**Background**

Phone repair suppliers and small electronics factories glue thin plastic frames to phone cover glass. By hand the bead is uneven, and the operator waits while each piece is glued. They need a benchtop glue dispensing gantry robot with two work tables, so that one table can be loaded while the other is served. A specialist maker will sell it through dealers, who install, teach and repair it.

**Goals**

- Hold two glasses on each table, each 70 x 144 x 0.7 mm, flat and with the top face and edges free.
- Needle range of at least 400 mm across, 250 mm front to back on each table, and 80 mm vertically.
- Speed of 500 mm/s horizontally and 300 mm/s vertically.
- Payload of 6 kg on each table and 2 kg on the head.
- Return to a taught point within 0.05 mm.
- Dispense from 55 ml Luer-lock syringes at 4 bar. The needle keeps its place when a syringe is changed.
- The head must not drop at an emergency stop or a power cut.
- A hand leaning with 200 N on the fixed parts under the tables must not jam them.
- Glue drips and glass splinters falling from above must not land on guides or drives.

**Constraints**

- Bench space 800 mm wide and 600 mm deep, under a shelf at 650 mm.
- No more than 60 kg, for two people to lift.
- 220 V, 350 W, through an IEC C14 inlet; air at 0.4 to 0.6 MPa through an 8 mm tube.
- An RS-232 teach pendant plugs into a D-sub 9 socket.
- Dealers must reach the electronics without disturbing the alignment of the axes, and must find motion and electrical spares in the trade.
- 300 machines a year.
- The maker is a small machine builder. It has no tooling for moulded or cast parts, and its fitters assemble at the bench with hand tools.

# The design

**1. What the loads ask of each axis**

I plan for 5 m/s², which reaches 500 mm/s in 0.1 s and 25 mm.

- Each table moves about 2 kg of its own plus 6 kg of payload: 8 × 5 = 40 N.
- The X axis carries the whole Z unit and the payload, about 6.2 kg: 31 N.
- The Z axis lifts about 0.8 kg plus 2 kg: 28 N of weight and 14 N to accelerate, 42 N in all.

Guide friction, taken as 10 N, comes on top. One drive size can therefore serve all four axes.

**2. The tables move and the bridge stands still**

The alternative is fixed tables under a travelling bridge. That bridge, with its X and Z units and payload, would weigh about 17 kg and need 17 × 5 = 85 N before friction. It would also pass over the operator's hands. With a fixed bridge, each table moves by itself and the loaded one can wait at the front.

Two tables of 230 x 154 mm stand 252 mm apart, which leaves 22 mm between them. The columns stand outside the base, so the opening is the base's full 560 mm.

Each axis is as long as its travel, plus an 88 mm carriage, plus 11 mm at each end for overtravel and bumper. That gives 410 mm for Y, 560 mm for X and 210 mm for Z.

**3. Belts, not screws**

A screw of 10 mm lead would have to turn at 3,000 rpm for 500 mm/s, where a stepper has little torque left. A 20-tooth HTD 3M pulley moves 60 mm a turn, so 500 rpm is enough.

- A 57 mm frame stepper with 1.2 N m holding torque pulls 1.2 × 2π / 0.060 = 125 N. I count on 0.75 N m when running, or 78 N.
- Each strand is tensioned to 63 N, half the peak pull. The motor sits in a 3 mm pocket, so the belt's middle is 12 mm from its face and bends the shaft with 2 × 63 × 0.012 = 1.5 N m. Without the pocket it would be 1.9 N m. Such motors are commonly rated for 75 N at 20 mm, also 1.5 N m, which leaves no margin: a motor with a higher shaft rating must be chosen.
- One microstep is 60 / 6,400 = 0.0094 mm. Friction of 10 N holds the carriage back by 60 / (2π × 50) × 10 / 125 = 0.015 mm.

I leave out encoders. The axes run open loop and home on a slotted sensor at one end.

**4. Guides that fitters cannot set crooked**

All axes use 15 mm miniature rails with two blocks each: two rails on X and on each Y, one on Z. The rails lie in seats milled 2 mm deep and are pushed against the seat's edge. Dowels place the deck, columns, beam, Z bed and tables.

A 60 N load at a table's edge gives 60 × 0.115 = 6.9 N m. At 60 mm spacing that adds 115 N to the 30 N on the nearer rail. That is light work for its two blocks, rated for about 4,600 N each.

**5. A bridge that does not sway**

The columns are 30 x 95 mm hollow profiles with a 13 mm spine, second moment about 129,000 mm⁴. With rigid ends, 31 N from X moves the bridge 31 × 275³ / (24 × 69,000 × 129,000) = 0.003 mm. The beam has two closed cells against twist and a bay for the X motor. Cables climb inside the left column.

**6. Keeping glue and hands off the guides**

Each Y axis runs under an extruded cover. The saddle reaches out below the cover's skirts and up to the table, with 2.5 mm clear under roof and skirts. On X and Z the carriages reach out through slits beside the covers.

A 200 N hand at mid-span bends the Y cover by 200 / 266 = 0.75 mm, and the roof between the skirts by up to 0.4 mm more.

**7. The head, and a needle that stays put**

The needle locks to a stainless outlet, whose flange stands on its own clamp. The syringe twists onto the top of the outlet, so changing it leaves the needle alone. The tip runs from 166 to 266 mm above the bench; the bare table is at 167 mm.

The Z motor has a power-off brake of 0.6 N m, or 63 N at the belt against 28 N of weight.

**8. Holding the glass**

Clamps would cover the edge where the bead goes. Acetal vacuum fixtures of 60 x 122 mm hold the glass from below; it lies flush at the left and front and overhangs at the right and rear. The suction grooves cover about 740 mm², so half a bar of vacuum holds with 37 N even if only the grooves pull. A loose phenolic square sets the glass by hand.

**9. Power and stop**

Four drivers draw about 1.5 A each, and valves, brake, fan and controller about 1.1 A together. That is 7.1 A from a 24 V, 14.6 A supply. An emergency stop closes the brake and vents the syringe at once, then cuts the drivers after 0.1 s. The vacuum stays on.

**10. Making 300 a year**

- **Extruded 6063:** base sides, console, columns, beam, saddles, X carriage, Z bed and covers. Eleven dies give the long shapes; only seats, pockets, openings, ends and holes are machined. The X carriage uses just 26 m of profile a year and the Z hood 23 m, and I accept that.
- **Milled 6061:** deck, tables, beam blocks and head. The seats for the deck's four rails come from one clamping, and so does the seat for the beam's two.
- **Laser-cut:** front and rear members from 15 mm plate, and sheet panels, folded where needed.
- **Sawn or turned:** nut bars, tensioner parts, spacers and pins.
- **Bought:** motors, guides, belts, pulleys, bearings, electrics other than the relay and keypad boards, pneumatics, drag chain, pendant and syringe.

**11. Assembly and service**

1. Screw the base sides to the rear member.
2. Build both Y units on the deck and lower it onto the sides' ledges, where its dowels place it.
3. Erect the columns, draw the loom up the left one, and fit tables and fixtures.
4. Build the X axis on the beam, bolt it to the columns, and hang the Z unit on it.
5. Fit the drag chain and the pressure box, and join the leads behind the beam's back cover.
6. Raise the wired tray from below; add the rear cover, then the console on its front member.
7. Fit head and syringe, test earth and stop circuit, home and teach.

For service, four M6 screws free the console with its front member. Boards, fuses and Y tensioners are then in reach, and the deck stays bolted down.

**12. Check against the brief**

| Target | Verdict |
|---|---|
| Two glasses a table, flat, top and edges free | Met for top and edges. Flatness isn't shown: the acetal tops need a tolerance |
| Range 400 x 250 x 80 mm | Met: 450 x 300 x 100 |
| 500 and 300 mm/s | To be tested: depends on 0.75 N m at 500 rpm |
| 6 kg and 2 kg payload | Met if the motors give 0.75 N m at speed, which is to be tested: 50 N on Y and 52 N on Z with friction, against 78 N |
| Return within 0.05 mm | To be tested |
| 55 ml syringe at 4 bar | Met when the air supply is above 4 bar; missed at the 0.4 MPa limit, where losses leave a little less. Before release, an air booster must go in ahead of the regulator; the pressure box is too full for it and must grow upward, how far has to be worked out |
| Needle keeps its place | The outlet stays clamped; whether the syringe's twist shifts it within its bore's 0.05 mm play is to be tested. If so, a split clamp must replace the single screw |
| Head held without power | Met at rest: 63 N against 28 N. How far a moving head sinks before the brake bites is to be tested |
| 200 N hand | Met on the middle of a cover: about 1.15 mm of 2.5 mm. Near one edge the cover also twists: to be tested |
| Drips and splinters from above | To be tested: covers lie over the guides, but slits remain |
| 800 x 600 mm, 650 mm high | Without guards, width 712 and height 555 met; depth 530 with a loaded table fully back, hose loops and the mains plug behind to be tested |
| 60 kg | Met without guards on an estimate of 48 kg, even if 20% heavier; to be weighed with them |
| 220 V, 350 W; C14 inlet; 8 mm air tube | Met: about 170 W at 24 V, or 193 W from the mains at 88% efficiency |
| Pendant socket | Met |
| Electronics reached, axes untouched | Met |
| 300 a year, no moulds or castings | No made piece is moulded or cast; the fitters' hours for six machines a week have to be worked out |
| Spares from the trade | Met for motors, guides, belts and bought electrics; missed for the relay and keypad boards, which trade relay modules and a trade keypad must replace before release. Their room on the tray and in the console has to be worked out |

Still open:

- A stalled axis loses steps unnoticed until it homes again, and the far ends have only bumpers. The controller must check each axis at its home sensor between pieces.
- Only covers and the blocks' wipers keep dirt out. If the test finds any inside, brush strips must close the slits.
- The pendant can stand on the deck when unplugged, and must be taken away before a run. It needs a holder clear of the tables.

I don't accept that the front is open, and that a table can push a hand with up to 125 N: before release, and before anyone loads a running machine, guards must keep hands from the head and from any table that can move. An open guard must cut the drive of its own table only, where the stop relays now cut all four, and that table must home before it runs again. The guards' room on the bench and their weight, with 12 kg left, or 2.4 kg if the machine is 20% heavier, have to be worked out, and the installation needs its own risk assessment.

None of the changes that I require before release is in the model yet: it has no air booster, guards, pendant holder, flatness tolerance or check for lost steps, and still has the present motors and pressure box, the relay and keypad boards, and stop relays that cut all four drives.

design.py (build123d, millimetres) builds the pieces and their assembly, and ends with product, the parts list, where each made piece names the folder of its shop programs. Its other words: bodies: what moves as one, the first standing still; joins: how the copies of a body hold; joints: a tree, each at 0 in the pose drawn; loops: pins that close a linkage; couples: gears, screws, belts and cables; cables: drawn only; order: each copy with the way it comes from, and how far; show: about six seconds of the product at work; carries: the load of its use; yearly: how many are made in a year; spec: the ratings, loads, sizes and flows of such a product; drives: what moves each axis; tools: tool points with their payload. Part 1 of 4:

FILE: design.py
"""Benchtop glue dispensing gantry robot: a fixed bridge with X and Z over two Y tables, all driven by steppers and toothed belts."""

from collections import namedtuple
from functools import cache
from itertools import accumulate
from math import acos, asin, atan2, ceil, cos, degrees, dist, pi, radians, sin, tan

from build123d import *


PX, NX, PY, NY, PZ, NZ = (1, 0, 0), (-1, 0, 0), (0, 1, 0), (0, -1, 0), (0, 0, 1), (0, 0, -1)
BOTH = LEFT, RIGHT = -1, 1
CUT = Mode.SUBTRACT

# ---------------------------------------------------------------- screws
PITCH = {3: 0.5, 4: 0.7, 5: 0.8, 6: 1, 8: 1.25}
TAP_DRILL = {3: 2.5, 4: 3.3, 5: 4.2, 6: 5, 8: 6.8}
CLEARANCE = {3: 3.4, 4: 4.5, 5: 5.5, 6: 6.6, 8: 9}
COUNTERBORE = {3: 6, 4: 7.5, 5: 9.5, 6: 11, 8: 14}
COUNTERSINK = {3: 6.72, 4: 8.96}  # ISO 10642
CAP_HEAD = {3: (5.5, 2.5), 4: (7, 3), 5: (8.5, 4), 6: (10, 5), 8: (13, 6)}  # ISO 4762: head, key
BUTTON_HEAD = {3: (5.7, 1.65, 2), 4: (7.6, 2.2, 2.5)}  # ISO 7380: head, height, key
WASHER = {3: (7, 3.2, 0.5), 4: (9, 4.3, 0.8)}  # ISO 7089: outside, bore, thickness
CLINCH = {3: (4.2, 6.3, 1.5), 4: (5.4, 7.9, 2)}  # clinch nuts: shank, body, height
DOWEL_D, DOWEL_L, DOWEL_SEAT, REAMER_ROOM = 4, 10, 5.5, 0.6  # ISO 2338 m6 in H7

# ---------------------------------------------------------------- base: y = 0 is the deck's front edge
FOOT_H, FLOOR_T = 20, 2
BASE_Z, DECK_Z = FOOT_H + FLOOR_T, 125
BASE_X, SIDE_W, SIDE_WALL = 280, 27, 4
INNER_X, SIDE_MID = BASE_X - SIDE_W, BASE_X - SIDE_W / 2
DECK_L, DECK_T = 436, 14
UNDER_Z = DECK_Z - DECK_T
LEDGE_W, LEDGE_T, SOLE_T = 14, 6, 7
T_SLOT_W, T_SLOT_LIP = 8, 3
SIDE_PORT_Z, SIDE_BOLT_Z = (50, 86), (38, 97)
MEMBER_T, MEMBER_PLAY = 15, 0.5
REAR_Y = DECK_L + MEMBER_T
PANEL_T, PLATE_T = 1.5, 3  # steel panels; aluminium end plates
HOSE_Y, HOSE_GAP, GROMMET_D = 444, 11, 9
INLET_AT, INLET_CUTOUT, INLET_SCREWS = (-205, 75), (28, 32), 40  # IEC C14 with fuse drawer
FAN_AT, FAN_SCREWS, FAN_T = (205, 72), 50, 15
EARTH_AT, DECK_BOND_AT, CONSOLE_BOND_AT = [(-172, 44 + 22 * k) for k in range(3)], [(-178, 400), (-172, 90), (-178, 185)], (-158, 0, 105.5)
LUG_T, TOOTHED_T = 1, 0.5
CORD, CORD_X, CORD_Z, CLIP_Y, CLIP_T, CLIP_SCREW = 6, (INLET_AT[0], -192), 48, (120, 225, 330), 0.8, 9  # the mains cords and their clips

CONSOLE_WALL, CONSOLE_FLAT, CONSOLE_FLANGE = 3, 17, 6
SLOPE_L, SLOPE_ANGLE = 54, 40
NOSE_Y, NOSE_Z = -CONSOLE_FLAT - SLOPE_L * cos(radians(SLOPE_ANGLE)), DECK_Z - SLOPE_L * sin(radians(SLOPE_ANGLE))
PLINTH_Y, PLINTH_Z = -44, 56
CONSOLE_X = BASE_X - PLATE_T
CONSOLE_SHAPE = [(0, BASE_Z), (0, DECK_Z), (-CONSOLE_FLAT, DECK_Z), (NOSE_Y, NOSE_Z), (NOSE_Y, PLINTH_Z), (PLINTH_Y, PLINTH_Z), (PLINTH_Y, BASE_Z)]
CONSOLE_PORTS = [(-8, 119.5), (-53, 61.5), (-38.5, 27.5)]
BUTTON_ROW, BUTTON_PITCH, BUTTON_HOLE = -27, 30, 16.5
BUTTON_X = [-97 + k * BUTTON_PITCH for k in range(3)] + [45 + k * BUTTON_PITCH for k in range(6)]
BUTTON_COLOURS = ["Blue", "Blue", "Green", "Green", "Blue", "Blue", "Yellow", "White", "Red"]
STOP_X = 228
SOCKET_Z, SWITCH_X, USB_X, DSUB_X = 41, -190, 149, 208
SWITCH_CUTOUT, USB_CUTOUT, DSUB_CUTOUT = (19.2, 13), (16, 8), (19, 11)  # KCD1 rocker; USB-A; D-sub 9
USB_SCREWS, DSUB_SCREWS = 29, 25  # USB-A panel socket; D-sub 9
KEYPAD_AT, FILM, KEYPAD_BOARD = (-176, -26), (110, 39, 0.5), (113, 34)
KEY, KEY_GAP, DISPLAY, DISPLAY_AT = (9.5, 8), 0.4, (30, 13), (-32, 6.5)
LAMP_AT, LAMP_D, LAMP_HOLE, OVERLAY_T = (42, 11), 3, 3.4, 0.2
JOG_KEYS = [(2, 8), (28, 8), (15, 2.5), (2, -3), (28, -3), (15, -8.5)]
MENU_KEYS = [(-43.5, -8.5), (-32, -8.5), (-20.5, -8.5), (42, 2.5), (42, -8.5)]
KEYPAD_POSTS = [(-52.5, -13), (-52.5, 13), (52.5, -13), (52.5, 13), (-10, 9)]
KEYPAD_PLUG = (2, -12)
BOARD_T, STANDOFF_H, STANDOFF_D = 1.6, 8, 4.2

# ---------------------------------------------------------------- electrics on the tray
TRAY_X, TRAY_T, TRAY_Z = 236, 2, 38
TRAY_Y, TRAY_FOOT = (40, 358), 20
SUPPLY_AT, SUPPLY_SCREWS, SUPPLY_SCREW_IN = (-174, 240), (50, 150), 3  # LRS-350: a bottom screw goes in no further
DRIVER_AT, DRIVER_SCREWS = [(-66 + 84 * k, 224) for k in range(4)], 112
CONTROLLER_AT, CONTROLLER_SCREWS = (-30, 96), (152, 60)
RELAY_AT, RELAY_BOARD, RELAY_POSTS, RELAY_PROPS = (140, 96), (150, 80), (140, 70), [(-44, 20), (26, 19), (-5, -35)]
MANIFOLD_AT, MANIFOLD_SCREWS, MANIFOLD_H, VALVE_X = (0, 326), 104, 22, (-33, -11, 11, 33)
VALVE_SCREWS, VALVE_H = [(-4.5, -8), (4.5, 8)], 15
RELAY_PLUGS = {"supply": (-66, 8), **{f"driver {k + 1}": (-28 + 12 * k, 31) for k in range(4)}, **{f"valve {k + 1}": (26 + 10 * k, 31) for k in range(4)},
               "glue": (54, 21), "brake": (66, 21), "fan": (42, 21), "stop": (19, -32), "reset": (9, -32), "logic": (-58, -32), "signals": (45, -32)}

# ---------------------------------------------------------------- the guide and the drive set that all axes share
# An axis has its own frame: x across, y along the travel toward the motor, z up from the rails' seat.
RAIL_W, RAIL_H, RAIL_PITCH, RAIL_SINK = 15, 10, 40, 4.5  # MGN15
BLOCK_W, BLOCK_L, BLOCK_TOP, BLOCK_SCREWS = 32, 42, 16, (25, 20)  # MGN15C
SHOULDER, SEAT_STOCK = 2, 0.5  # a rail's seat is milled so deep into its bed, and its edge lines the rail up; what is milled off a carriage's seats
BLOCK_PITCH, CARRIAGE_L, CARRIAGE_TOP = 45, 88, 25
CARRIAGE_MID = (BLOCK_TOP + CARRIAGE_TOP) / 2
BUMPER_H, OVERTRAVEL = 10, 1
END_ROOM = CARRIAGE_L / 2 + OVERTRAVEL + BUMPER_H
BED_T, TROUGH_W, TROUGH_DEPTH = 12, 29, 7
MOTOR_W, MOTOR_L, MOTOR_FLANGE, MOTOR_SCREWS, MOTOR_PILOT = 57, 56, 5, 47.14, 38.1  # NEMA 23
MOTOR_PLUG = (-33, 0, -47)
BRAKE_D, BRAKE_L, BRAKE_DISC, BRAKE_PLUG = 48, 18, (38, -61, -59), (-30, 4, -68)
SHAFT_D, SHAFT_L, SHAFT_FLAT = 8, 21, 3.5
MOTOR_SUNK, PILOT_BORE = 3, MOTOR_PILOT + 0.1
MOTOR_FACE = MOTOR_SUNK - BED_T
TEETH, BELT_PITCH, PULLEY_D, FLANGE_D, FLANGE_T, SET_SCREW_L = 20, 3, 18.34, 22, 1, 4  # HTD 3M
LEAD = TEETH * BELT_PITCH
DEGREES_PER_MM = 360 / LEAD
BELT_T, BELT_MID, BELT_SQUEEZE = 1.3, 3, 0.2  # the belt is drawn as its back, without teeth
IDLER_L = 18
IDLER_TOP = BELT_MID + IDLER_L / 2
BEARING_BORE, BEARING_D, BEARING_W = 5, 13, 4  # 695
BEARING_Z = (IDLER_TOP - IDLER_L, IDLER_TOP - BEARING_W)
CLIP_Z = IDLER_TOP + 0.1
PIN_SEAT, PIN_PRESS, PIN_COLLAR, PIN_TOP, PIN_SLOT = 6, 0.025, 7.5, 14.5, (9, 15)
CLIP_GROOVE = (4, 0.75)  # DIN 6799
SLIDER, SLIDER_SCREWS, TAKE_UP = (54, 20, 8), 43, 3
JACK_W, JACK_SCREWS = 8, 18
JACK_Y = -SLIDER[1] / 2 - TAKE_UP - JACK_W / 2
ANCHOR_W, ANCHOR_L, ANCHOR_H, ANCHOR_TOP, ANCHOR_SCREWS = 15, 24, 25, 19, 8
TOOTH_D, TOOTH_DEPTH = 2, 1.2
CLAMP_T, CLAMP_HEEL, CLAMP_SCREWS, CLAMP_SCREW_Z = 3, 2, 17, 13
CLAMP_X = PULLEY_D / 2 + BELT_T - BELT_SQUEEZE
CHANNEL_W = 28
SENSOR_SCREWS, SENSOR_EAR, SENSOR_L, SENSOR_W, SENSOR_H = 19, 2, 26, 7, 8.5
SENSOR_SUNK = 4  # in its pocket the sensor is still clear of the flag when the bumper has given 4
FLAG_T, FLAG_W, FLAG_SCREWS = 1, 7, (9, 16)
FLAG_PATH = [(20, -0.5), (0, -0.5), (0, -8.5)]

# ---------------------------------------------------------------- Y units
Y_SPACING, Y_TRAVEL, Y_AT = 252, 300, (-110, -121)
Y_COVER_W, Y_COVER_TOP, Y_COVER_WALL, Y_PORT = 120, SHOULDER + 28, 2.5, (56, 26)
SKIRT_T, SKIRT_Z, Y_BOSS = 4, 14.5, 7.2
Y_END = Y_TRAVEL / 2 + END_ROOM
Y_SEAT_L = 2 * Y_END + 1
Y_BLOCK, Y_BLOCK_SCREWS, Y_PLATE_SCREW = (100, 10, 25), 76, (45, 8)
SADDLE_TOP, SADDLE_POST, SADDLE_DIP = 34, 11, (4, 12)
TABLE, TABLE_SCREWS = (230, 154, 10), (134, 48)
GRID_X, GRID_Y = 15, 38
FIXTURE, FIXTURE_X, FIXTURE_Y = (60, 122, 15), ((-2 * GRID_X, 5 * GRID_X), (-5 * GRID_X, 2 * GRID_X)), GRID_Y / 2
GROOVE_W, GROOVE_DEPTH, GROOVE_X, GROOVE_Y, SUCTION_Y = 2, 0.8, 23, (-42, 54), 49
GLASS = (70, 144, 0.7)
# The square is a loose hand gauge for all four fixtures: it is held against a fixture's left and front faces, the glass is pushed into it, and the vacuum is switched on.
GLASS_SHIFT = ((GLASS[0] - FIXTURE[0]) / 2, (GLASS[1] - FIXTURE[1]) / 2)
SQUARE, SQUARE_LEG, SQUARE_AT = (80, 114, 16), 15, (-92, -73)
FITTING_L, RELEASE_L = 18, 7
INSERT_D, INSERT_L, SEALING_WASHER = 6, 10, (7, 4.1, 0.8)

# ---------------------------------------------------------------- bridge
COLUMN_W, COLUMN_D, COLUMN_Y, COLUMN_WALL, COLUMN_SPINE = 30, 95, 335, 3, 13
OUTER_X, COLUMN_MID, COLUMN_BACK = BASE_X + COLUMN_W, BASE_X + COLUMN_W / 2, COLUMN_Y + COLUMN_D
COLUMN_PORTS, COLUMN_BOLTS, DUCT_Y = (344, 360, 380, 396), (352, 388), (402.5, 414.5)
COLUMN_WEB, COLUMN_DOWEL_Z = sum(COLUMN_BOLTS) / 2, (36, 103)
DUCT_W, DUCT_MID = DUCT_Y[1] - DUCT_Y[0], sum(DUCT_Y) / 2
DUCT_SLOT, BASE_SLOT_Z, BOX_SLOT_Z = 28, 71, 137
SLEEVE_WALL, SLEEVE_SEAT, BASE_SLEEVE_L, BOX_SLEEVE_L = 1, 4, 34, 8
BEAM_Z, BEAM_TOP, BEAM_FRONT, BEAM_BACK, BEAM_WALL = 372, 465, 339, 430, 4
X_SEAT_Y, X_Z, X_SUNK, X_TRAVEL, X_AT = 363, 417, 16, 450, -13
WEB_Y = X_SEAT_Y + X_SUNK + BED_T
BEAM_PORTS = [(370, 386), (370, 448), (423, 379), (423, 456.5)]
BEAM_OUTLET, BEAM_OUTLET_D, BEAM_OUTLET_L = (-250, 409), 16, 17
COUPLER_AT, COUPLER_SCREWS, COUPLER_WAYS = (-140, 414.5), 36, {"x sensor": 10.5, "z sensor": 3.5, "brake": -3.5, "motor": -10.5}
CAP_X, LIP_Y = OUTER_X - PLATE_T, 350
COVER_Z = (380, 455)
COVER_FACE = [(COLUMN_Y, COVER_Z[1]), (333.5, COVER_Z[1]), (330, 445), (330, 389), (333.5, COVER_Z[0]), (COLUMN_Y, COVER_Z[0])]
COVER_SCREW_X, COVER_SCREW_Z = 302, (396, 439)
CAP_SCREWS, TOP_SCREWS = [(352, X_Z), (422, X_Z)], [(303, 352), (303, 411)]
BACK_COVER_T, BACK_COVER_RISE, BAY_W = 1, 25, 62  # the bay for the X motor and its cover
CHAIN_PITCH, CHAIN_H, CHAIN_W, CHAIN_LINKS, CHAIN_LYING = 20, 18, 26, 29, 10
CHAIN_START, CHAIN_Y, CHAIN_END, CHAIN_SEAT, CHAIN_SCREW = -209, 411, 11, 9.3, (15, 4.5)

# ---------------------------------------------------------------- Z unit and head
Z_SEAT_Y, Z_MID, Z_TRAVEL, Z_AT = 308, 435, 100, 15
HEAD_DROP = 5  # the head hangs so far under the slide's middle that the needle reaches the bare table
Z_W, Z_WALL, Z_WALL_H, Z_FRONT, Z_BLOCK_T = 98, 4, 36, 48, 12
Z_END = Z_TRAVEL / 2 + END_ROOM
Z_HALF = Z_END + Z_BLOCK_T
Z_COVER_W, Z_COVER_FLAT, Z_COVER_T, Z_GROOVES, Z_COVER_SCREWS = 78, 58, 3, (2, 7, 10.5), 45
Z_MOUNT_X, Z_MOUNT_Z, Z_BLOCK_SCREWS = 38, (364, 466), 78
Z_CAP_SCREWS = [(-30, 8), (30, 8), (0, 36)]
Z_LEAD_X = -36
HOOD_BACK, HOOD_BOTTOM, HOOD_WALL = -87, 39, 2.5
HOOD_PORTS = [(s * 44.5, z) for s in BOTH for z in (-17, HOOD_BACK + 4.5)]
HOOD_NOTCH, AIR_PORT, AIR_BOSS = (-28, 24, 18), (79, -42), 9
TAB_W, TAB_BACK = 50, -116
ELBOW_OUT, ELBOW_L = 9, 14
SLIDE_W, CHEEK_T, CHEEK_HEAD = 80, 4, 37
TOOL_BACK, TOOL_T, TOOL_W, TOOL_H, TOOL_WINDOW, TOOL_SCREWS = 50, 8, 99, 56, (55, 28), (89, 43)
TOOL_FACE = TOOL_BACK + TOOL_T
TONGUE_W, TONGUE_END = 58, -151
OUTER_ROW, INNER_ROW = [(25, -98.5 - 9 * k) for k in range(6)], [(14, -96 - 12.5 * k) for k in range(5)]
BRACKET_W, BRACKET_T, BRACKET_TOP, BRACKET_KNEE = 36, 6, -108, -162
BRACKET_FACE = TOOL_FACE + BRACKET_T
RING_W, RING_T, RING_Y, RING_FRONT = 33, 10, -117, 103
FOOT_W, FOOT_T, FOOT_Y, FOOT_FRONT = 21, 8, -182, 94
RING_SCREWS, FOOT_SCREWS = 23, 11
BARREL_D, BARREL_BORE, BARREL_TOP, ADAPTER_TURN, ADAPTER_H = 25.4, 22.6, 151, 25, 28  # 30/55 ml dispensing barrel
LUER_MOUTH, LUER_DEPTH, LUER_TAPER, LUER_NOSE, LUER_IN, LUER_PROUD = 4.3, 8, 0.06, 8, 6, 2.1  # ISO 80369-7: the 6% cones
LUER_NECK, LUER_LUGS, LUER_LUG = 6.7, 7.8, (2.8, 0.8)  # ISO 80369-7: the socket's neck, over its lugs, and a lug's width and height
LOCK_BORE, LOCK_ROOT, LOCK_LEAD, LOCK_GROOVE = 7, 8, 5, 2  # ISO 80369-7: the collar's two-start thread
LOCK_FLANK = -LUER_LUG[1] - 0.6  # its bearing flank under the middle of a lug
OUTLET_D, OUTLET_BORE, OUTLET_NECK, OUTLET_SEAT, OUTLET_L, OUTLET_FLANGE, NEEDLE_TIP = 10, 2, 6, 8, 19, 13, -44
SPIGOT_D, SPIGOT_L, SPIGOT_PRESS = 8.2, 4, 0.03
SYRINGE_OUT, SYRINGE_Y = 84, FOOT_Y + FOOT_T / 2 + OUTLET_SEAT  # the outlet's flange stands on its clamp and sets the needle's height

# ---------------------------------------------------------------- pressure box and pendant
BOX_X, BOX_Z, BOX_BACK = -402, (98, 380), 445
BOX_FRONT, BOX_FLANGE_X = COLUMN_Y - PANEL_T, -284
BOX_SCREW_Z, BOX_LIP = (160, 240, 320), 15
DIAL_X, GAUGE_Z, REGULATOR_Z, PURGE_Z, GAUGE_SCREWS = -362, 344, 288, 240, 54
BULKHEAD_AT, SPARE_HOLE_AT = (-383, 420), (-383, 372)
FILTER_AT, SOLENOID_AT, AIR_FOOT_SCREWS, AIR_INLET_H = (-368, 412), (-350, 366), 48, 27
BOWL_D, BOWL_HOLE = 30, 33  # the filter's bowl and drain hang out under the box
PENDANT_W, PENDANT_H, PENDANT_T, PENDANT_EDGE, GRIP_W, GRIP_H = 143, 231, 24, 3, 101, 129
PENDANT_X, PENDANT_LEAN, PENDANT_YAW = -244, 20, 13
SCREEN, SCREEN_Y, FACE_PLATE, FACE_PLATE_Y = (122, 71), 179, (85, 119), 67


# ================================================================ folded sheets: the path of each one's middle
def steps_from(start, *moves):
    return list(accumulate(moves, lambda p, move: (p[0] + move[0], p[1] + move[1]), initial=start))


TRAY_RISE, BOX_DEPTH = TRAY_Z - BASE_Z - TRAY_T, BOX_BACK - BOX_FRONT - 2 * PANEL_T
BRIMS = [BEAM_TOP - X_Z - (BAY_W + BACK_COVER_T) / 2, X_Z - BEAM_Z - (BAY_W + BACK_COVER_T) / 2]
TRAY_PATH = steps_from((TRAY_Y[0] - TRAY_FOOT, BASE_Z + TRAY_T / 2), (TRAY_FOOT, 0), (0, TRAY_RISE), (TRAY_Y[1] - TRAY_Y[0], 0), (0, -TRAY_RISE), (TRAY_FOOT, 0))
BACK_COVER_PATH = steps_from((BEAM_BACK + BACK_COVER_T / 2, BEAM_TOP - BACK_COVER_T), (0, -BRIMS[0]), (BACK_COVER_RISE, 0), (0, BACK_COVER_T - BAY_W),
                             (-BACK_COVER_RISE, 0), (0, -BRIMS[1]))
CHASSIS_PATH = steps_from((BOX_BACK - 1.5 * PANEL_T, BOX_Z[1] - PANEL_T / 2 - BOX_LIP), (0, BOX_LIP), (-BOX_DEPTH, 0), (0, BOX_Z[0] - BOX_Z[1] + PANEL_T),
                          (BOX_DEPTH, 0), (0, BOX_LIP))
BOX_COVER_PATH = [(BOX_X + PANEL_T / 2, BOX_FRONT), (BOX_X + PANEL_T / 2, BOX_BACK - PANEL_T / 2), (-OUTER_X - PANEL_T / 2, BOX_BACK - PANEL_T / 2),
                  (-OUTER_X - PANEL_T / 2, COLUMN_BACK + PANEL_T / 2), (BOX_FLANGE_X, COLUMN_BACK + PANEL_T / 2)]


# ================================================================ frames
def frame(origin, x_dir=PX, z_dir=PZ):
    return Plane(origin, x_dir, z_dir).location


def point(place, *xyz):
    return tuple((place * Pos(*xyz)).position)


def heading(place, way):
    return tuple(round(v, 12) + 0 for v in Vector(point(place, *way)) - place.position)


Unit = namedtuple("Unit", "name on moves bed travel at rails rail_l drive pulley belt_l belt_w anchor motor_turn home sensor bumper speed")
Y1, Y2 = (Unit(f"y{k + 1}", "frame", f"table {k + 1}", Pos(side * Y_SPACING / 2, DECK_L / 2, DECK_Z - SHOULDER), Y_TRAVEL, Y_AT[k], rails=(-30, 30), rail_l=400, drive=Pos(0, 0, 0),
               pulley=185, belt_l=795, belt_w=15, anchor=0, motor_turn=90, home=0, sensor=17, bumper=-22, speed=500) for k, side in enumerate(BOTH))
XU = Unit("x", "frame", "x carriage", frame((0, X_SEAT_Y, X_Z), NZ, NY), X_TRAVEL, X_AT, rails=(-22, 22), rail_l=550, drive=Pos(0, 0, -X_SUNK),
          pulley=249, belt_l=1080, belt_w=15, anchor=-6, motor_turn=90, home=0, sensor=9, bumper=-22, speed=500)
ZU = Unit("z", "x carriage", "z slide", frame((X_AT, Z_SEAT_Y, Z_MID), PX, NY), Z_TRAVEL, Z_AT, rails=(-22,), rail_l=200, drive=Pos(10, 0, 0),
          pulley=79, belt_l=402, belt_w=10, anchor=0, motor_turn=0, home=180, sensor=8, bumper=-30, speed=300)
UNITS, Y_UNITS = (Y1, Y2, XU, ZU), (Y1, Y2)


def carriage_of(u):
    return u.bed * Pos(0, u.at, 0)


def pulley_of(u):
    return u.bed * u.drive * Pos(0, u.pulley, 0)


def motor_of(u):
    return pulley_of(u) * Pos(0, 0, MOTOR_FACE) * Rot(0, 0, u.motor_turn)


def idler_y(u):
    """Pulley and idler have the same teeth, so the belt's length gives their distance."""
    return u.pulley - (u.belt_l - LEAD) / 2


def jack_turn(u):
    """Two screws draw the slider outward; on X, where the beam's end would hide their heads, one pushes it from the motor's side."""
    return Rot(0, 0, 180 * (u is XU))


def jack_of(u):
    return idler_of(u) * jack_turn(u)


def idler_of(u):
    return u.bed * u.drive * Pos(0, idler_y(u), 0)


def anchor_of(u):
    return carriage_of(u) * u.drive * Pos(0, u.anchor, 0)


def ends_of(u):
    """The inner faces of an axis's end blocks, home end first; y points at the carriage."""
    return [u.bed * Rot(0, 0, u.home + turn) * Pos(0, -u.travel / 2 - END_ROOM, 0) for turn in (0, 180)]


def sensor_of(u):
    return ends_of(u)[0] * frame((u.sensor, -SENSOR_SUNK, CARRIAGE_MID), PX, PY)


def flag_on(u):
    return Rot(0, 0, u.home) * Pos(u.sensor, -CARRIAGE_L / 2, CARRIAGE_MID)


def table_of(u):
    return carriage_of(u) * Pos(0, 0, SADDLE_TOP)


def on_tray(at):
    return Pos(*at, TRAY_Z)


HERE = Pos(0, 0, 0)
SLOPE = Pos(0, -CONSOLE_FLAT, DECK_Z) * Rot(SLOPE_ANGLE, 0, 0)
KEYPAD = SLOPE * Pos(*KEYPAD_AT)
KEYPAD_PCB = KEYPAD * Pos(0, 0, -STANDOFF_H - BOARD_T)
BUTTONS = [SLOPE * Pos(x, BUTTON_ROW) for x in BUTTON_X]
STOP = SLOPE * Pos(STOP_X, BUTTON_ROW)
SWITCH, USB, DSUB = (frame((x, PLINTH_Y, SOCKET_Z), PX, NY) for x in (SWITCH_X, USB_X, DSUB_X))
REAR = frame((0, REAR_Y, 0), PX, NY)  # the rear cover's inner face
INLET, FAN, STUDS = REAR * Pos(*INLET_AT, -PANEL_T) * Rot(0, 180, 0), REAR * Pos(*FAN_AT), [REAR * Pos(*at) for at in EARTH_AT]
DECK_BONDS, CONSOLE_BOND = [frame((*at, UNDER_Z), PX, NZ) for at in DECK_BOND_AT], frame(CONSOLE_BOND_AT, NZ, PY)
EARTH_POINTS = [*STUDS, *DECK_BONDS, CONSOLE_BOND]
CLIPS = [frame((CORD_X[0], y, UNDER_Z), PX, NZ) for y in CLIP_Y]
SUPPLY, CONTROLLER, MANIFOLD = on_tray(SUPPLY_AT), on_tray(CONTROLLER_AT), on_tray(MANIFOLD_AT)
DRIVERS = [on_tray(at) for at in DRIVER_AT]
RELAY_PCB = on_tray(RELAY_AT) * Pos(0, 0, STANDOFF_H - TRAY_T)
VALVES = [MANIFOLD * Pos(x, 0, MANIFOLD_H) for x in VALVE_X]
EJECTORS = [MANIFOLD * frame((x, 13, MANIFOLD_H / 2), PX, PY) for x in VALVE_X]
FIXTURES = [table_of(u) * Pos(x, FIXTURE_Y, TABLE[2]) for u, pair in zip(Y_UNITS, FIXTURE_X) for x in pair]
FITTINGS = [place * frame((0, FIXTURE[1] / 2, FIXTURE[2] / 2), PX, PY) for place in FIXTURES]
WORK = [place * Pos(*GLASS_SHIFT, FIXTURE[2]) for place in FIXTURES[::2]]
SQUARE_PLACE = table_of(Y1) * Pos(*SQUARE_AT, TABLE[2])
COUPLER = frame((COUPLER_AT[0], WEB_Y, COUPLER_AT[1]), PX, PY)
HEAD = carriage_of(ZU) * Pos(0, -HEAD_DROP, 0)
SYRINGE = HEAD * frame((0, SYRINGE_Y, SYRINGE_OUT), PX, PY) * Rot(0, 0, ADAPTER_TURN)  # the outlet's top
ADAPTER = SYRINGE * Pos(0, 0, BARREL_TOP)
ELBOWS = [ZU.bed * frame((-Z_W / 2, *AIR_PORT), PZ, NX), ZU.bed * frame((AIR_BOSS - Z_W / 2, *AIR_PORT), PY, PX)]
SENSOR_PLUG = ZU.bed * Pos(Z_LEAD_X, Z_END - 2.5, -BED_T)
GAUGE, REGULATOR, PURGE = (frame((DIAL_X, BOX_FRONT, z), PX, NY) for z in (GAUGE_Z, REGULATOR_Z, PURGE_Z))
FILTER, SOLENOID = (Pos(*at, BOX_Z[0] + PANEL_T) for at in (FILTER_AT, SOLENOID_AT))
BULKHEAD = Pos(*BULKHEAD_AT, BOX_Z[1])


def pendant_place():
    """The unplugged pendant stands on the deck and leans on the edge of the pressure box's flange."""
    turn = Rot(0, 0, PENDANT_YAW) * Rot(90 - PENDANT_LEAN, 0, 0)
    heel, shoulder = point(turn, 0, 0, PENDANT_EDGE - PENDANT_T), point(turn, 0, PENDANT_H - PENDANT_EDGE, -PENDANT_T)
    reach = shoulder[1] + (BOX_FLANGE_X - PENDANT_X - shoulder[0]) * tan(radians(PENDANT_YAW))
    return Pos(PENDANT_X, BOX_FRONT - reach, DECK_Z - heel[2]) * turn


PENDANT = pendant_place()
CHAIN_LOW, CHAIN_HIGH = BEAM_TOP + CHAIN_SEAT, Z_MID + Z_HALF - CHAIN_SEAT
CHAIN_R = (CHAIN_HIGH - CHAIN_LOW) / 2


@cache
def chain_pins(move=0):
    """x and z of the drag chain's pins with the X carriage moved so far: a lying run, a half circle and an upper run."""
    def along(s, bend):
        turn = min(max((CHAIN_START + s - bend) / CHAIN_R, 0), pi)
        rest = CHAIN_START + s - bend - turn * CHAIN_R
        return bend + CHAIN_R * sin(turn) + rest * cos(turn), CHAIN_LOW + CHAIN_R * (1 - cos(turn))

    bend = 0
    for _ in range(6):
        pins, s = [along(0, bend)], 0
        for _ in range(CHAIN_LINKS):
            for _ in range(5):
                s += CHAIN_PITCH - dist(along(s, bend), pins[-1])
            pins.append(along(s, bend))
        bend += (X_AT + CHAIN_END + move - pins[-1][0]) / 2
    return pins


def chain_angles(move=0):
    pins = chain_pins(move)
    return [abs(degrees(atan2(b[1] - a[1], b[0] - a[0]))) for a, b in zip(pins, pins[1:])]


LINKS = [Pos(x, CHAIN_Y, z) * Rot(0, -angle, 0) for (x, z), angle in zip(chain_pins(), chain_angles())]
CHAIN_ENDS = [Pos(CHAIN_START, CHAIN_Y, CHAIN_LOW), Pos(X_AT + CHAIN_END, CHAIN_Y, CHAIN_HIGH) * Rot(0, 180, 0)]

# ================================================================ hole tables
# A row: kind, size, mouths, the way into the piece, depth, and the depth of a counterbore.
Holes = namedtuple("Holes", "kind size at way depth sink", defaults=[0])


def corners(w, h, z=0, x=0, y=0):
    return [(x + i * w / 2, y + j * h / 2, z) for i in BOTH for j in BOTH]


def pair(w, y=0, z=0):
    return [(s * w / 2, y, z) for s in BOTH]


def moved(row, *places):
    return row._replace(at=[point(place, *p) for place in places for p in row.at], way=heading(places[0], row.way))


def tapped_for(row, depth, kind="tapped"):
    """The threads that a row of screws finds behind its own holes: "tapped" through, or "blind"."""
    return Holes(kind, row.size, [tuple(Vector(p) + Vector(row.way) * row.depth) for p in row.at], row.way, depth)


def clinch_for(row, sheet):
    """The holes for the clinch nuts that a row of screws finds in a sheet behind it."""
    return tapped_for(row, sheet, "drilled")._replace(size=CLINCH[row.size][0])


def dowel_holes(at, way):
    """The blind seats into which dowels are pressed."""
    return Holes("doweled", DOWEL_D, at, way, DOWEL_SEAT)


def mating(row, wall=None):
    """The holes that a row of dowels finds in the next piece: blind, or through a wall."""
    return row._replace(kind="reamed" if wall else "doweled", way=tuple(-Vector(row.way)), depth=wall or DOWEL_SEAT)


def on_side(row, side):
    return row._replace(at=[p for p in row.at if p[0] * side > 0])


def rail_holes(length):
    count = ceil(length / RAIL_PITCH)
    return Holes("counterbored", 3, [(0, (k - (count - 1) / 2) * RAIL_PITCH, RAIL_H) for k in range(count)], NZ, RAIL_H, RAIL_SINK)


def block_places(u):
    return [Pos(x, s * BLOCK_PITCH / 2, 0) for x in u.rails for s in BOTH]


def block_holes(u):
    return moved(Holes("counterbored", 3, corners(*BLOCK_SCREWS, CARRIAGE_TOP), NZ, CARRIAGE_TOP - BLOCK_TOP, 4.4), *block_places(u))


def anchor_holes(u):
    x, _, sunk = u.drive.position
    at = [(x, u.anchor + s * ANCHOR_SCREWS / 2, CARRIAGE_TOP) for s in BOTH]
    return Holes("counterbored" if sunk else "countersunk", 3, at, NZ, CARRIAGE_TOP - ANCHOR_TOP - sunk, -sunk / 2)


MOTOR_HOLES = Holes("clear", 4, corners(MOTOR_SCREWS, MOTOR_SCREWS, -MOTOR_FLANGE), PZ, MOTOR_FLANGE)
SLIDER_SLOTS = Holes("clear", 4, pair(SLIDER_SCREWS, 0, -BED_T - SLIDER[2]), PZ, SLIDER[2])
JACK_FIXING = Holes("clear", 3, pair(SLIDER_SCREWS, JACK_Y, -BED_T - JACK_W), PZ, JACK_W)
JACK_DRAW = Holes("clear", 3, pair(JACK_SCREWS, JACK_Y - JACK_W / 2, -BED_T - JACK_W / 2), PY, JACK_W)
JACK_PUSH = Holes("tapped", 4, [(0, *JACK_DRAW.at[0][1:])], PY, JACK_W)
SLIDER_HOLES = [Holes("reamed", PIN_SEAT, [(0, 0, -BED_T)], NZ, SLIDER[2]), moved(tapped_for(JACK_DRAW, 13, "blind"), Pos(0, TAKE_UP, 0))]
CLAMP_HOLES = Holes("countersunk", 3, [(CLAMP_X + CLAMP_T, s * CLAMP_SCREWS / 2, CLAMP_SCREW_Z) for s in BOTH], NX, CLAMP_X + CLAMP_T - PULLEY_D / 2)
ANCHOR_HOLES = [tapped_for(CLAMP_HOLES, ANCHOR_W), tapped_for(anchor_holes(Y1), 7.5, "blind")]
FLAG_HOLES = Holes("clear", 3, [(x, -FLAG_T, 0) for x in FLAG_SCREWS], PY, FLAG_T)
SENSOR_HOLES = Holes("clear", 3, pair(SENSOR_SCREWS, 0, SENSOR_EAR), NZ, SENSOR_EAR)


def bed_holes(u, seat=(8, "blind"), web=BED_T + SHOULDER):
    """The threads that an axis needs in its bed for rails, motor and tensioner."""
    at_motor, at_idler = u.drive * Pos(0, u.pulley, MOTOR_FACE), u.drive * Pos(0, idler_y(u), 0)
    return [moved(tapped_for(rail_holes(u.rail_l), *seat), *[Pos(x, 0, 0) for x in u.rails]), moved(tapped_for(MOTOR_HOLES, web - MOTOR_SUNK), at_motor),
            moved(tapped_for(SLIDER_SLOTS, web), at_idler), moved(tapped_for(JACK_FIXING, web), at_idler * jack_turn(u))]


def carriage_holes(u):
    return [block_holes(u), anchor_holes(u), moved(tapped_for(FLAG_HOLES, 6.5, "blind"), flag_on(u))]


def stop_holes(u, wall=None):
    """Threads for the bumper and for the home sensor in an end block: blind, or through a wall."""
    kind, depths = ("tapped", (wall, wall - SENSOR_SUNK)) if wall else ("blind", (6, 5))
    return [Holes(kind, 3, [(u.bumper, 0, CARRIAGE_MID)], NY, depths[0]),
            Holes(kind, 3, [(u.sensor + s * SENSOR_SCREWS / 2, -SENSOR_SUNK, CARRIAGE_MID) for s in BOTH], NY, depths[1])]


# base
DECK_FIXING = Holes("clear", 5, [(s * (INNER_X - 8), y, UNDER_Z - LEDGE_T) for s in BOTH for y in (40, 180, 320, 424)], PZ, LEDGE_T)
DECK_DOWELS = dowel_holes(pair(2 * (INNER_X - 8), 110, UNDER_Z), PZ)
CLIP_FIXING = Holes("clear", 3, [(CLIP_SCREW, 0, 2 * CLIP_T)], NZ, 2 * CLIP_T)
FLOOR_FIXING = Holes("clear", 4, [(s * SIDE_MID, y, FOOT_H) for s in BOTH for y in (80, 220, 360)], PZ, FLOOR_T)
FOOT_HOLES = Holes("clear", 8, [(s * SIDE_MID, y, FOOT_H) for s in BOTH for y in (32, 416)], PZ, FLOOR_T)
CONSOLE_FIXING = Holes("clear", 5, [(x, MEMBER_T, z) for x in (-215, -60, 60, 215) for z in (29.5, 105.5)], NY, MEMBER_T)
REAR_FIXING = Holes("counterbored", 6, [(s * SIDE_MID, REAR_Y, z) for s in BOTH for z in SIDE_PORT_Z], NY, MEMBER_T, 7)
REAR_COVER_FIXING = Holes("clear", 3, [(x, REAR_Y + PANEL_T, z) for x in (-235, 0, 235) for z in (28, 117)], NY, PANEL_T)
TRAY_FIXING = Holes("clear", 4, [(x, y, FOOT_H) for x in (-220, 220) for y in (27, 371)], PZ, FLOOR_T)
INLET_HOLES = Holes("clear", 3, pair(INLET_SCREWS, 0, 3), NZ, 3)
FAN_FIXING = Holes("clear", 3, corners(FAN_SCREWS, FAN_SCREWS, -PANEL_T), PZ, PANEL_T)
BOND_FIXING = Holes("clear", 4, [(0, 0, TOOTHED_T + LUG_T)], NZ, TOOTHED_T + LUG_T)
USB_FIXING, DSUB_FIXING = (Holes("clear", 3, pair(w), NZ, CONSOLE_WALL) for w in (USB_SCREWS, DSUB_SCREWS))
KEYPAD_FIXING = Holes("drilled", 3.2, [(*p, 0) for p in KEYPAD_POSTS], PZ, BOARD_T)
RELAY_FIXING = Holes("drilled", 3.2, corners(*RELAY_POSTS, BOARD_T) + [(*p, BOARD_T) for p in RELAY_PROPS], NZ, BOARD_T)
SUPPLY_FIXING = Holes("clear", 4, corners(*SUPPLY_SCREWS, -TRAY_T), PZ, TRAY_T)
DRIVER_HOLES = Holes("clear", 4, [(0, s * DRIVER_SCREWS / 2, 3) for s in BOTH], NZ, 3)
CONTROLLER_HOLES = Holes("clear", 3, corners(*CONTROLLER_SCREWS, 2), NZ, 2)
MANIFOLD_HOLES = Holes("clear", 4, pair(MANIFOLD_SCREWS, 0, MANIFOLD_H), NZ, MANIFOLD_H)
VALVE_HOLES = Holes("clear", 3, [(*p, VALVE_H) for p in VALVE_SCREWS], NZ, VALVE_H)


def member_fixing(side):
    return Holes("counterbored", 6, [(side * BASE_X, MEMBER_T / 2, z) for z in SIDE_BOLT_Z], (-side, 0, 0), SIDE_W, SIDE_W - SIDE_WALL)


def column_fixing(side):
    return Holes("counterbored", 8, [(side * OUTER_X, y, z) for z in SIDE_BOLT_Z for y in COLUMN_BOLTS], (-side, 0, 0), COLUMN_W, (COLUMN_W - COLUMN_SPINE) / 2)


def column_dowels(side):
    return Holes("doweled", 6, [(side * BASE_X, COLUMN_WEB, z) for z in COLUMN_DOWEL_Z], (side, 0, 0), 18)


def console_cap_holes(side):
    return Holes("countersunk", 3, [(side * BASE_X, *p) for p in CONSOLE_PORTS], (-side, 0, 0), PLATE_T)


def side_holes(side):
    return [member_fixing(side), tapped_for(column_fixing(side), SIDE_W, "clear"), on_side(tapped_for(REAR_FIXING, 14, "blind"), side),
            mating(column_dowels(side), SIDE_WALL), on_side(mating(DECK_DOWELS, LEDGE_T), side),
            on_side(tapped_for(DECK_FIXING, LEDGE_T, "clear")._replace(way=NZ), side), *[on_side(tapped_for(row, SOLE_T), side) for row in (FLOOR_FIXING, FOOT_HOLES)]]


NUT_BAR, NUT_BAR_SCREWS = (74, 25, 12), SIDE_BOLT_Z[1] - SIDE_BOLT_Z[0]  # it stands across the webs of the hollow side
NUT_BAR_HOLES = [Holes("tapped", 8, pair(NUT_BAR_SCREWS, 0, NUT_BAR[2]), NZ, NUT_BAR[2])]
FRONT_MEMBER_HOLES = [CONSOLE_FIXING, *[tapped_for(member_fixing(s), 14, "blind") for s in BOTH],
                      Holes("drilled", GROMMET_D, [(x, MEMBER_T, CORD_Z) for x in CORD_X], NY, MEMBER_T)]
HOSE_X = [s * Y_SPACING / 2 + k * HOSE_GAP / 2 for s in BOTH for k in BOTH]
REAR_MEMBER_HOLES = [REAR_FIXING, tapped_for(REAR_COVER_FIXING, 8, "blind"), Holes("drilled", GROMMET_D, [(x, HOSE_Y, DECK_Z) for x in HOSE_X], NZ, 16)]
CONSOLE_HOLES = [tapped_for(CONSOLE_FIXING, CONSOLE_FLANGE), *[tapped_for(console_cap_holes(s), 9, "blind") for s in BOTH], moved(USB_FIXING, USB), moved(DSUB_FIXING, DSUB),
                 moved(Holes("drilled", BUTTON_HOLE, [(0, 0, 0)], NZ, CONSOLE_WALL), *BUTTONS, STOP),
                 moved(Holes("drilled", STANDOFF_D, KEYPAD_FIXING.at, NZ, CONSOLE_WALL), KEYPAD), moved(Holes("drilled", LAMP_HOLE, [(*LAMP_AT, 0)], NZ, CONSOLE_WALL), KEYPAD),
                 moved(tapped_for(BOND_FIXING, CONSOLE_FLANGE), CONSOLE_BOND)]
FLOOR_HOLES = [FLOOR_FIXING, FOOT_HOLES, TRAY_FIXING]
TRAY_HOLES = [clinch_for(TRAY_FIXING, TRAY_T), moved(SUPPLY_FIXING, SUPPLY), moved(clinch_for(DRIVER_HOLES, TRAY_T), *DRIVERS), moved(clinch_for(CONTROLLER_HOLES, TRAY_T), CONTROLLER),
              moved(clinch_for(MANIFOLD_HOLES, TRAY_T), MANIFOLD), moved(tapped_for(RELAY_FIXING, TRAY_T, "drilled")._replace(size=STANDOFF_D), on_tray(RELAY_AT))]
REAR_COVER_HOLES = [REAR_COVER_FIXING, moved(clinch_for(INLET_HOLES, PANEL_T), INLET), moved(FAN_FIXING, FAN), moved(Holes("drilled", 4, [(0, 0, 0)], NZ, PANEL_T), *STUDS)]

# Y units
Y_BLOCK_FIXING = Holes("counterbored", 4, pair(Y_BLOCK_SCREWS, -Y_BLOCK[1] / 2, SHOULDER + Y_BLOCK[2]), NZ, Y_BLOCK[2], 8)
Y_PLATE_FIXING = Holes("countersunk", 4, pair(2 * Y_PLATE_SCREW[0], -Y_BLOCK[1] - PLATE_T, Y_PLATE_SCREW[1]), PY, PLATE_T)
Y_COVER_FIXING = Holes("clear", 3, pair(2 * Y_PORT[0], -Y_BLOCK[1] - PLATE_T, Y_PORT[1]), PY, PLATE_T)
Y_BLOCK_HOLES = [Y_BLOCK_FIXING, tapped_for(Y_PLATE_FIXING, Y_BLOCK[1]), *stop_holes(Y1, Y_BLOCK[1])]
Y_COVER_HOLES = [moved(tapped_for(Y_COVER_FIXING, 9, "blind"), Y1.bed.inverse() * end) for end in ends_of(Y1)]
Y_LEAD_HOLE = Holes("drilled", 5, [(43, 2.5, SHOULDER)], NZ, DECK_T)
DECK_HOLES = [tapped_for(DECK_FIXING, 7.5, "blind"), DECK_DOWELS, moved(tapped_for(BOND_FIXING, 7.5, "blind"), *DECK_BONDS), moved(tapped_for(CLIP_FIXING, 7.5, "blind"), *CLIPS),
              *[moved(row, Y1.bed, Y2.bed) for row in bed_holes(Y1)],
              moved(tapped_for(Y_BLOCK_FIXING, 9.5, "blind"), *ends_of(Y1), *ends_of(Y2)), moved(Y_LEAD_HOLE, ends_of(Y1)[0], ends_of(Y2)[0])]
TABLE_FIXING = Holes("counterbored", 4, corners(*TABLE_SCREWS, TABLE[2]), NZ, TABLE[2], 5)
TABLE_DOWELS = dowel_holes(pair(TABLE_SCREWS[0]), NZ)
SADDLE_HOLES = [*carriage_holes(Y1), *[moved(row, Pos(0, 0, SADDLE_TOP)) for row in (tapped_for(TABLE_FIXING, 9, "blind"), TABLE_DOWELS)]]
SQUARE_RELIEF = Holes("drilled", 7, [(SQUARE_LEG, SQUARE_LEG, 0)], PZ, SQUARE[2])
TABLE_HOLES = [TABLE_FIXING, mating(TABLE_DOWELS),
               Holes("tapped", 4, [(i * GRID_X, (j - 1.5) * GRID_Y, TABLE[2]) for j in range(4) for i in range(-7, 8)], NZ, TABLE[2])]
FIXTURE_FIXING = Holes("counterbored", 4, [(0, s * GRID_Y, FIXTURE[2]) for s in BOTH], NZ, FIXTURE[2], 7)
FIXTURE_HOLES = [FIXTURE_FIXING, Holes("drilled", 2.5, [(0, SUCTION_Y, FIXTURE[2])], NZ, FIXTURE[2] / 2)]
FIXTURE_PORT = Holes("stopped", INSERT_D, [(0, FIXTURE[1] / 2, FIXTURE[2] / 2)], NY, 14)


# bridge
def beam_fixing(side):
    return Holes("counterbored", 6, [(side * CAP_X, *p) for p in BEAM_PORTS], (-side, 0, 0), CAP_X - BASE_X, 6.5)


def block_fixing(side):
    return Holes("counterbored", 6, [(side * COLUMN_MID, y, BEAM_TOP) for y in COLUMN_PORTS], NZ, BEAM_TOP - BEAM_Z, 7)


def beam_dowels(side):
    return dowel_holes([(side * BASE_X, X_SEAT_Y + 4.5, X_Z + z) for z in XU.rails], (-side, 0, 0))


def block_dowels(side):
    return dowel_holes([(side * COLUMN_MID, y, BEAM_Z) for y in COLUMN_BOLTS], NZ)


def beam_cap_holes(side):
    return Holes("countersunk", 3, [(side * OUTER_X, *p) for p in CAP_SCREWS], (-side, 0, 0), PLATE_T)


def top_plate_holes(side):
    return Holes("countersunk", 3, [(side * x, y, BEAM_TOP + PLATE_T) for x, y in TOP_SCREWS], NZ, PLATE_T)


COVER_FIXING = Holes("countersunk", 3, [(s * COVER_SCREW_X, COVER_FACE[2][0], z) for s in BOTH for z in COVER_SCREW_Z], PY, COLUMN_Y - COVER_FACE[2][0])
BACK_COVER_FIXING = Holes("clear", 3, [(x, BEAM_BACK + BACK_COVER_T, z) for x in (-225, -75, 75, 225) for _, z in BEAM_PORTS[2:]], NY, BACK_COVER_T)
BOX_FIXING = Holes("clear", 4, [(-COLUMN_MID, BOX_FRONT, z) for z in BOX_SCREW_Z], PY, PANEL_T)
BOX_STAY = Holes("clear", 3, [(-COLUMN_MID, COLUMN_BACK + PANEL_T, z) for z in BOX_SCREW_Z], NY, PANEL_T)
CHAIN_FIXING = [Holes("countersunk", 3, [(way * CHAIN_SCREW[0], s * CHAIN_SCREW[1], 3 - CHAIN_SEAT) for s in BOTH], NZ, 3) for way in BOTH]
COUPLER_HOLES = Holes("clear", 3, pair(COUPLER_SCREWS, 0, 2), NZ, 2)
BEAM_HOLES = [*[moved(row, XU.bed) for row in bed_holes(XU, (9, "tapped"), 10)], *[tapped_for(beam_fixing(s), 17, "blind") for s in BOTH], tapped_for(BACK_COVER_FIXING, 5.5, "blind"),
              *map(beam_dowels, BOTH), moved(tapped_for(COUPLER_HOLES, BED_T - TROUGH_DEPTH), COUPLER),
              moved(tapped_for(CHAIN_FIXING[0], BEAM_WALL), CHAIN_ENDS[0]), Holes("drilled", BEAM_OUTLET_D, [(*BEAM_OUTLET, BEAM_TOP)], NZ, BEAM_OUTLET_L)]


def column_holes(side):
    return [column_fixing(side), tapped_for(block_fixing(side), 17, "blind"), column_dowels(side), block_dowels(side),
            *[tapped_for(BOX_FIXING, 7, "blind"), tapped_for(BOX_STAY, COLUMN_WALL)] * (side == LEFT)]


def beam_block_holes(side):
    return [beam_fixing(side), block_fixing(side), tapped_for(beam_cap_holes(side), 6.5, "blind"), tapped_for(top_plate_holes(side), 6.5, "blind"),
            on_side(tapped_for(COVER_FIXING, 6, "blind"), side), mating(beam_dowels(side)), mating(block_dowels(side)),
            *[moved(row, ends_of(XU)[side == RIGHT]) for row in stop_holes(XU)[:1 + (side == LEFT)]]]


# Z unit and head
Z_MOUNT = Holes("counterbored", 5, [(s * Z_MOUNT_X, z - Z_MID, SHOULDER) for s in BOTH for z in Z_MOUNT_Z], NZ, BED_T + SHOULDER, 7.2)
Z_DOWELS = dowel_holes([(ZU.rails[0], z - Z_MID, -BED_T) for z in Z_MOUNT_Z], PZ)
X_CARRIAGE_HOLES = [*carriage_holes(XU), *[moved(row, carriage_of(XU).inverse() * ZU.bed) for row in (tapped_for(Z_MOUNT, 8), mating(Z_DOWELS, 8))]]
Z_ENDS = [ZU.bed.inverse() * end for end in ends_of(ZU)]
Z_BLOCK_FIXING = Holes("counterbored", 4, pair(Z_BLOCK_SCREWS, -Z_BLOCK_T / 2, -BED_T), PZ, BED_T + SHOULDER, 6.5)
Z_COVER_FIXING = Holes("countersunk", 3, pair(Z_COVER_SCREWS, -Z_BLOCK_T / 2, Z_FRONT), NZ, Z_COVER_T)
Z_CAP_FIXING = Holes("countersunk", 3, [(x, -Z_BLOCK_T - PLATE_T, z) for x, z in Z_CAP_SCREWS], PY, PLATE_T)
HOOD_FIXING = Holes("countersunk", 3, [(x, Z_HALF + PLATE_T, z) for x, z in HOOD_PORTS], NY, PLATE_T)
Z_BED_HOLES = [*bed_holes(ZU), Z_MOUNT, moved(Z_BLOCK_FIXING, *Z_ENDS), Holes("drilled", 5, [(Z_LEAD_X, Z_END - 2.5, -BED_T)], PZ, BED_T + SHOULDER), Z_DOWELS]
Z_BLOCK_HOLES = [tapped_for(Z_BLOCK_FIXING, 10, "blind"), tapped_for(Z_COVER_FIXING, 8.5, "blind"), tapped_for(Z_CAP_FIXING, Z_BLOCK_T), *stop_holes(ZU, Z_BLOCK_T)]
Z_COVER_HOLES = [moved(Z_COVER_FIXING, *Z_ENDS)]

TOP_CAP_HOLES = [moved(Z_CAP_FIXING, Z_ENDS[0]), HOOD_FIXING, moved(tapped_for(CHAIN_FIXING[1], PLATE_T), ZU.bed.inverse() * CHAIN_ENDS[1])]
BOTTOM_CAP_HOLES = [moved(Z_CAP_FIXING, Z_ENDS[1])]
HOOD_HOLES = [tapped_for(HOOD_FIXING, 9, "blind"), Holes("tapped", 5, [(-Z_W / 2, *AIR_PORT)], PX, AIR_BOSS)]
CHEEK_FIXING = Holes("countersunk", 3, [(SLIDE_W / 2 + CHEEK_T, y, CARRIAGE_MID) for y in (-BLOCK_PITCH / 2, 0, BLOCK_PITCH / 2)], NX, CHEEK_T)
CHEEKS = [HERE, Rot(0, 0, 180)]
SLIDE_HOLES = [*carriage_holes(ZU), *[moved(tapped_for(CHEEK_FIXING, 7.5, "blind"), Pos(0, -HEAD_DROP, 0) * turn) for turn in CHEEKS]]
TOOL_FIXING = Holes("counterbored", 4, corners(*TOOL_SCREWS, TOOL_FACE), NZ, TOOL_T, 4.2)
CHEEK_HOLES = [CHEEK_FIXING, on_side(tapped_for(TOOL_FIXING, 8, "blind"), RIGHT)]
TOOL_HOLES = [TOOL_FIXING, Holes("tapped", 4, [(s * x, y, TOOL_FACE) for s in BOTH for x, y in OUTER_ROW + INNER_ROW + [(12, -102)]], NZ, TOOL_T)]
BRACKET_FIXING = Holes("clear", 4, [(s * x, y, BRACKET_FACE) for s in BOTH for x, y in INNER_ROW[3:]], NZ, BRACKET_T)
RING_FIXING, FOOT_FIXING = (Holes("countersunk", 3, pair(w, y, TOOL_FACE), PZ, BRACKET_T) for w, y in ((RING_SCREWS, RING_Y), (FOOT_SCREWS, FOOT_Y)))
BRACKET_HOLES = [BRACKET_FIXING, BRACKET_FIXING._replace(at=pair(2 * INNER_ROW[0][0], -158.5, BRACKET_FACE)), RING_FIXING, FOOT_FIXING]
RING_HOLES = [tapped_for(RING_FIXING, 7, "blind"), Holes("tapped", 4, [(0, RING_Y, RING_FRONT)], NZ, 7)]
OUTLET_CLAMP_HOLES = [tapped_for(FOOT_FIXING, 7, "blind"), Holes("tapped", 3, [(0, FOOT_Y, FOOT_FRONT)], NZ, 6),
                      Holes("reamed", OUTLET_D, [(0, FOOT_Y + FOOT_T / 2, SYRINGE_OUT)], NY, FOOT_T)]

# pressure box
GAUGE_HOLES = Holes("clear", 3, [point(Rot(0, 0, turn), 0, GAUGE_SCREWS / 2, 1.5) for turn in (0, 120, 240)], NZ, 1.5)
AIR_FOOT_HOLES = Holes("clear", 4, pair(AIR_FOOT_SCREWS, 0, -PANEL_T), PZ, PANEL_T)
BOX_COVER_FIXING = Holes("clear", 3, [(x, BOX_BACK, z) for x in (-385, -327) for z in (BOX_Z[0] + 10, BOX_Z[1] - 10)], NY, PANEL_T)
CHASSIS_HOLES = [BOX_FIXING, clinch_for(BOX_COVER_FIXING, PANEL_T), moved(clinch_for(GAUGE_HOLES, PANEL_T), GAUGE), moved(AIR_FOOT_HOLES, FILTER, SOLENOID),
                 *[moved(Holes("drilled", d, [(0, 0, 0)], NZ, PANEL_T), place)
                   for d, place in ((43, GAUGE), (30.5, REGULATOR), (BUTTON_HOLE, PURGE), (12.5, BULKHEAD), (BOWL_HOLE, FILTER), (14, Pos(*SPARE_HOLE_AT, BOX_Z[1])))]]
BOX_COVER_HOLES = [BOX_COVER_FIXING, BOX_STAY, Holes("drilled", 17, [(FILTER_AT[0], BOX_BACK, BOX_Z[0] + PANEL_T + AIR_INLET_H)], NY, PANEL_T)]


# ================================================================ features
def block(x0, x1, y0, y1, z0, z1, mode=Mode.ADD):
    with Locations(((x0 + x1) / 2, (y0 + y1) / 2, (z0 + z1) / 2)):
        Box(abs(x1 - x0), abs(y1 - y0), abs(z1 - z0), mode=mode)


def rod(d, z0, z1, at=((0, 0, 0),), way=PZ, mode=Mode.ADD, d1=None):
    """Cylinders, or cones that end at d1, from z0 to z1 along a way from each point."""
    with Locations(*[Plane(Vector(p) + Vector(way) * z0, z_dir=way) for p in at]):
        if d1 is None:
            Cylinder(d / 2, z1 - z0, align=(Align.CENTER, Align.CENTER, Align.MIN), mode=mode)
        else:
            Cone(d / 2, d1 / 2, z1 - z0, align=(Align.CENTER, Align.CENTER, Align.MIN), mode=mode)


def pad(sketch, start, end, plane=Plane.XY, mode=Mode.ADD):
    """A sketch extruded between two values of the coordinate that is square to its plane."""
    way = Vector(*(abs(v) for v in plane.z_dir))
    extrude(Pos(way * start) * (plane * sketch), end - start, dir=way, mode=mode)


def outline(*points):
    """A polygon; a third number rounds that corner."""
    with BuildSketch() as sketch:
        Polygon(*[p[:2] for p in points], align=None)
        for radius in sorted({p[2] for p in points if len(p) > 2}):
            fillet([v for v in sketch.vertices() if any(p[2:] == (radius,) and dist(p[:2], (v.X, v.Y)) < 1e-4 for p in points)], radius)
    return sketch.sketch


def symmetric(*half):
    return outline(*half, *[(-p[0], *p[1:]) for p in reversed(half)])


def oblong(w, h, r, at=((0, 0),)):
    with BuildSketch() as sketch:
        with Locations(*[p[:2] for p in at]):
            if 2 * r >= min(w, h):
                SlotOverall(max(w, h), min(w, h), rotation=90 * (h > w))
            else:
                RectangleRounded(w, h, r)
    return sketch.sketch


def window(x0, x1, y0, y1, r):
    return oblong(abs(x1 - x0), abs(y1 - y0), r, [((x0 + x1) / 2, (y0 + y1) / 2)])


def hexagon(flats):
    with BuildSketch() as sketch:
        RegularPolygon(flats / 2, 6, major_radius=False)
    return sketch.sketch


def folded(path, t):
    """The section of a sheet whose middle follows a path of square bends, with an inside radius of one thickness."""
    ways = [(Vector(b) - Vector(a)).normalized() for a, b in zip(path, path[1:])]
    sides = {LEFT: [], RIGHT: []}
    for p, a, b in zip(path, ways[:1] + ways, ways + ways[-1:]):
        turn = round(a.cross(b).Z)
        for side, points in sides.items():
            q = Vector(p) + Vector(PZ).cross(a + b if turn else a) * side * t / 2
            points.append((q.X, q.Y, t if turn == side else 2 * t) if turn else (q.X, q.Y))
    return outline(*sides[LEFT], *reversed(sides[RIGHT]))


def turned(*profile, mode=Mode.ADD):
    revolve(Plane.XZ * outline(*profile), Axis.Z, mode=mode)


def screw_bosses(at, d):
    """In a profile's sketch: solid beads, which are drilled and tapped at the sawn ends."""
    with Locations(*at):
        Circle(d / 2)


def pilot_depth(row):
    return row.depth + 3 * PITCH[row.size]


def drill(*rows):
    for row in rows:
        kind, size, at, way, depth, sink = row
        d = CLEARANCE[size] if kind in ("clear", "counterbored", "countersunk") else size
        rod(d, 0, depth, at, way, CUT)
        if kind == "counterbored":
            rod(COUNTERBORE[size], 0, sink, at, way, CUT)
        if kind == "countersunk":
            rod(COUNTERSINK[size], 0, (COUNTERSINK[size] - d) / 2, at, way, CUT, d)
        if kind in ("reamed", "doweled"):
            rod(d + 0.8, 0, 0.4, at, way, CUT, d)
        if kind == "doweled":
            d, depth = d - 0.2, depth + REAMER_ROOM
            rod(d, 0, depth, at, way, CUT)
        if kind in ("stopped", "doweled"):
            rod(d, depth, depth + d / 2 / tan(radians(59)), at, way, CUT, 0)
        if kind == "blind":
            rod(TAP_DRILL[size], depth, pilot_depth(row), at, way, CUT)


def rail_seat(u, length):
    """In an axis's frame: one seat for all its rails; each rail's outer flank lies against its edge."""
    return window(u.rails[0] - RAIL_W / 2, max(u.rails[-1] + RAIL_W / 2, 0), -length / 2, length / 2, 5.2)
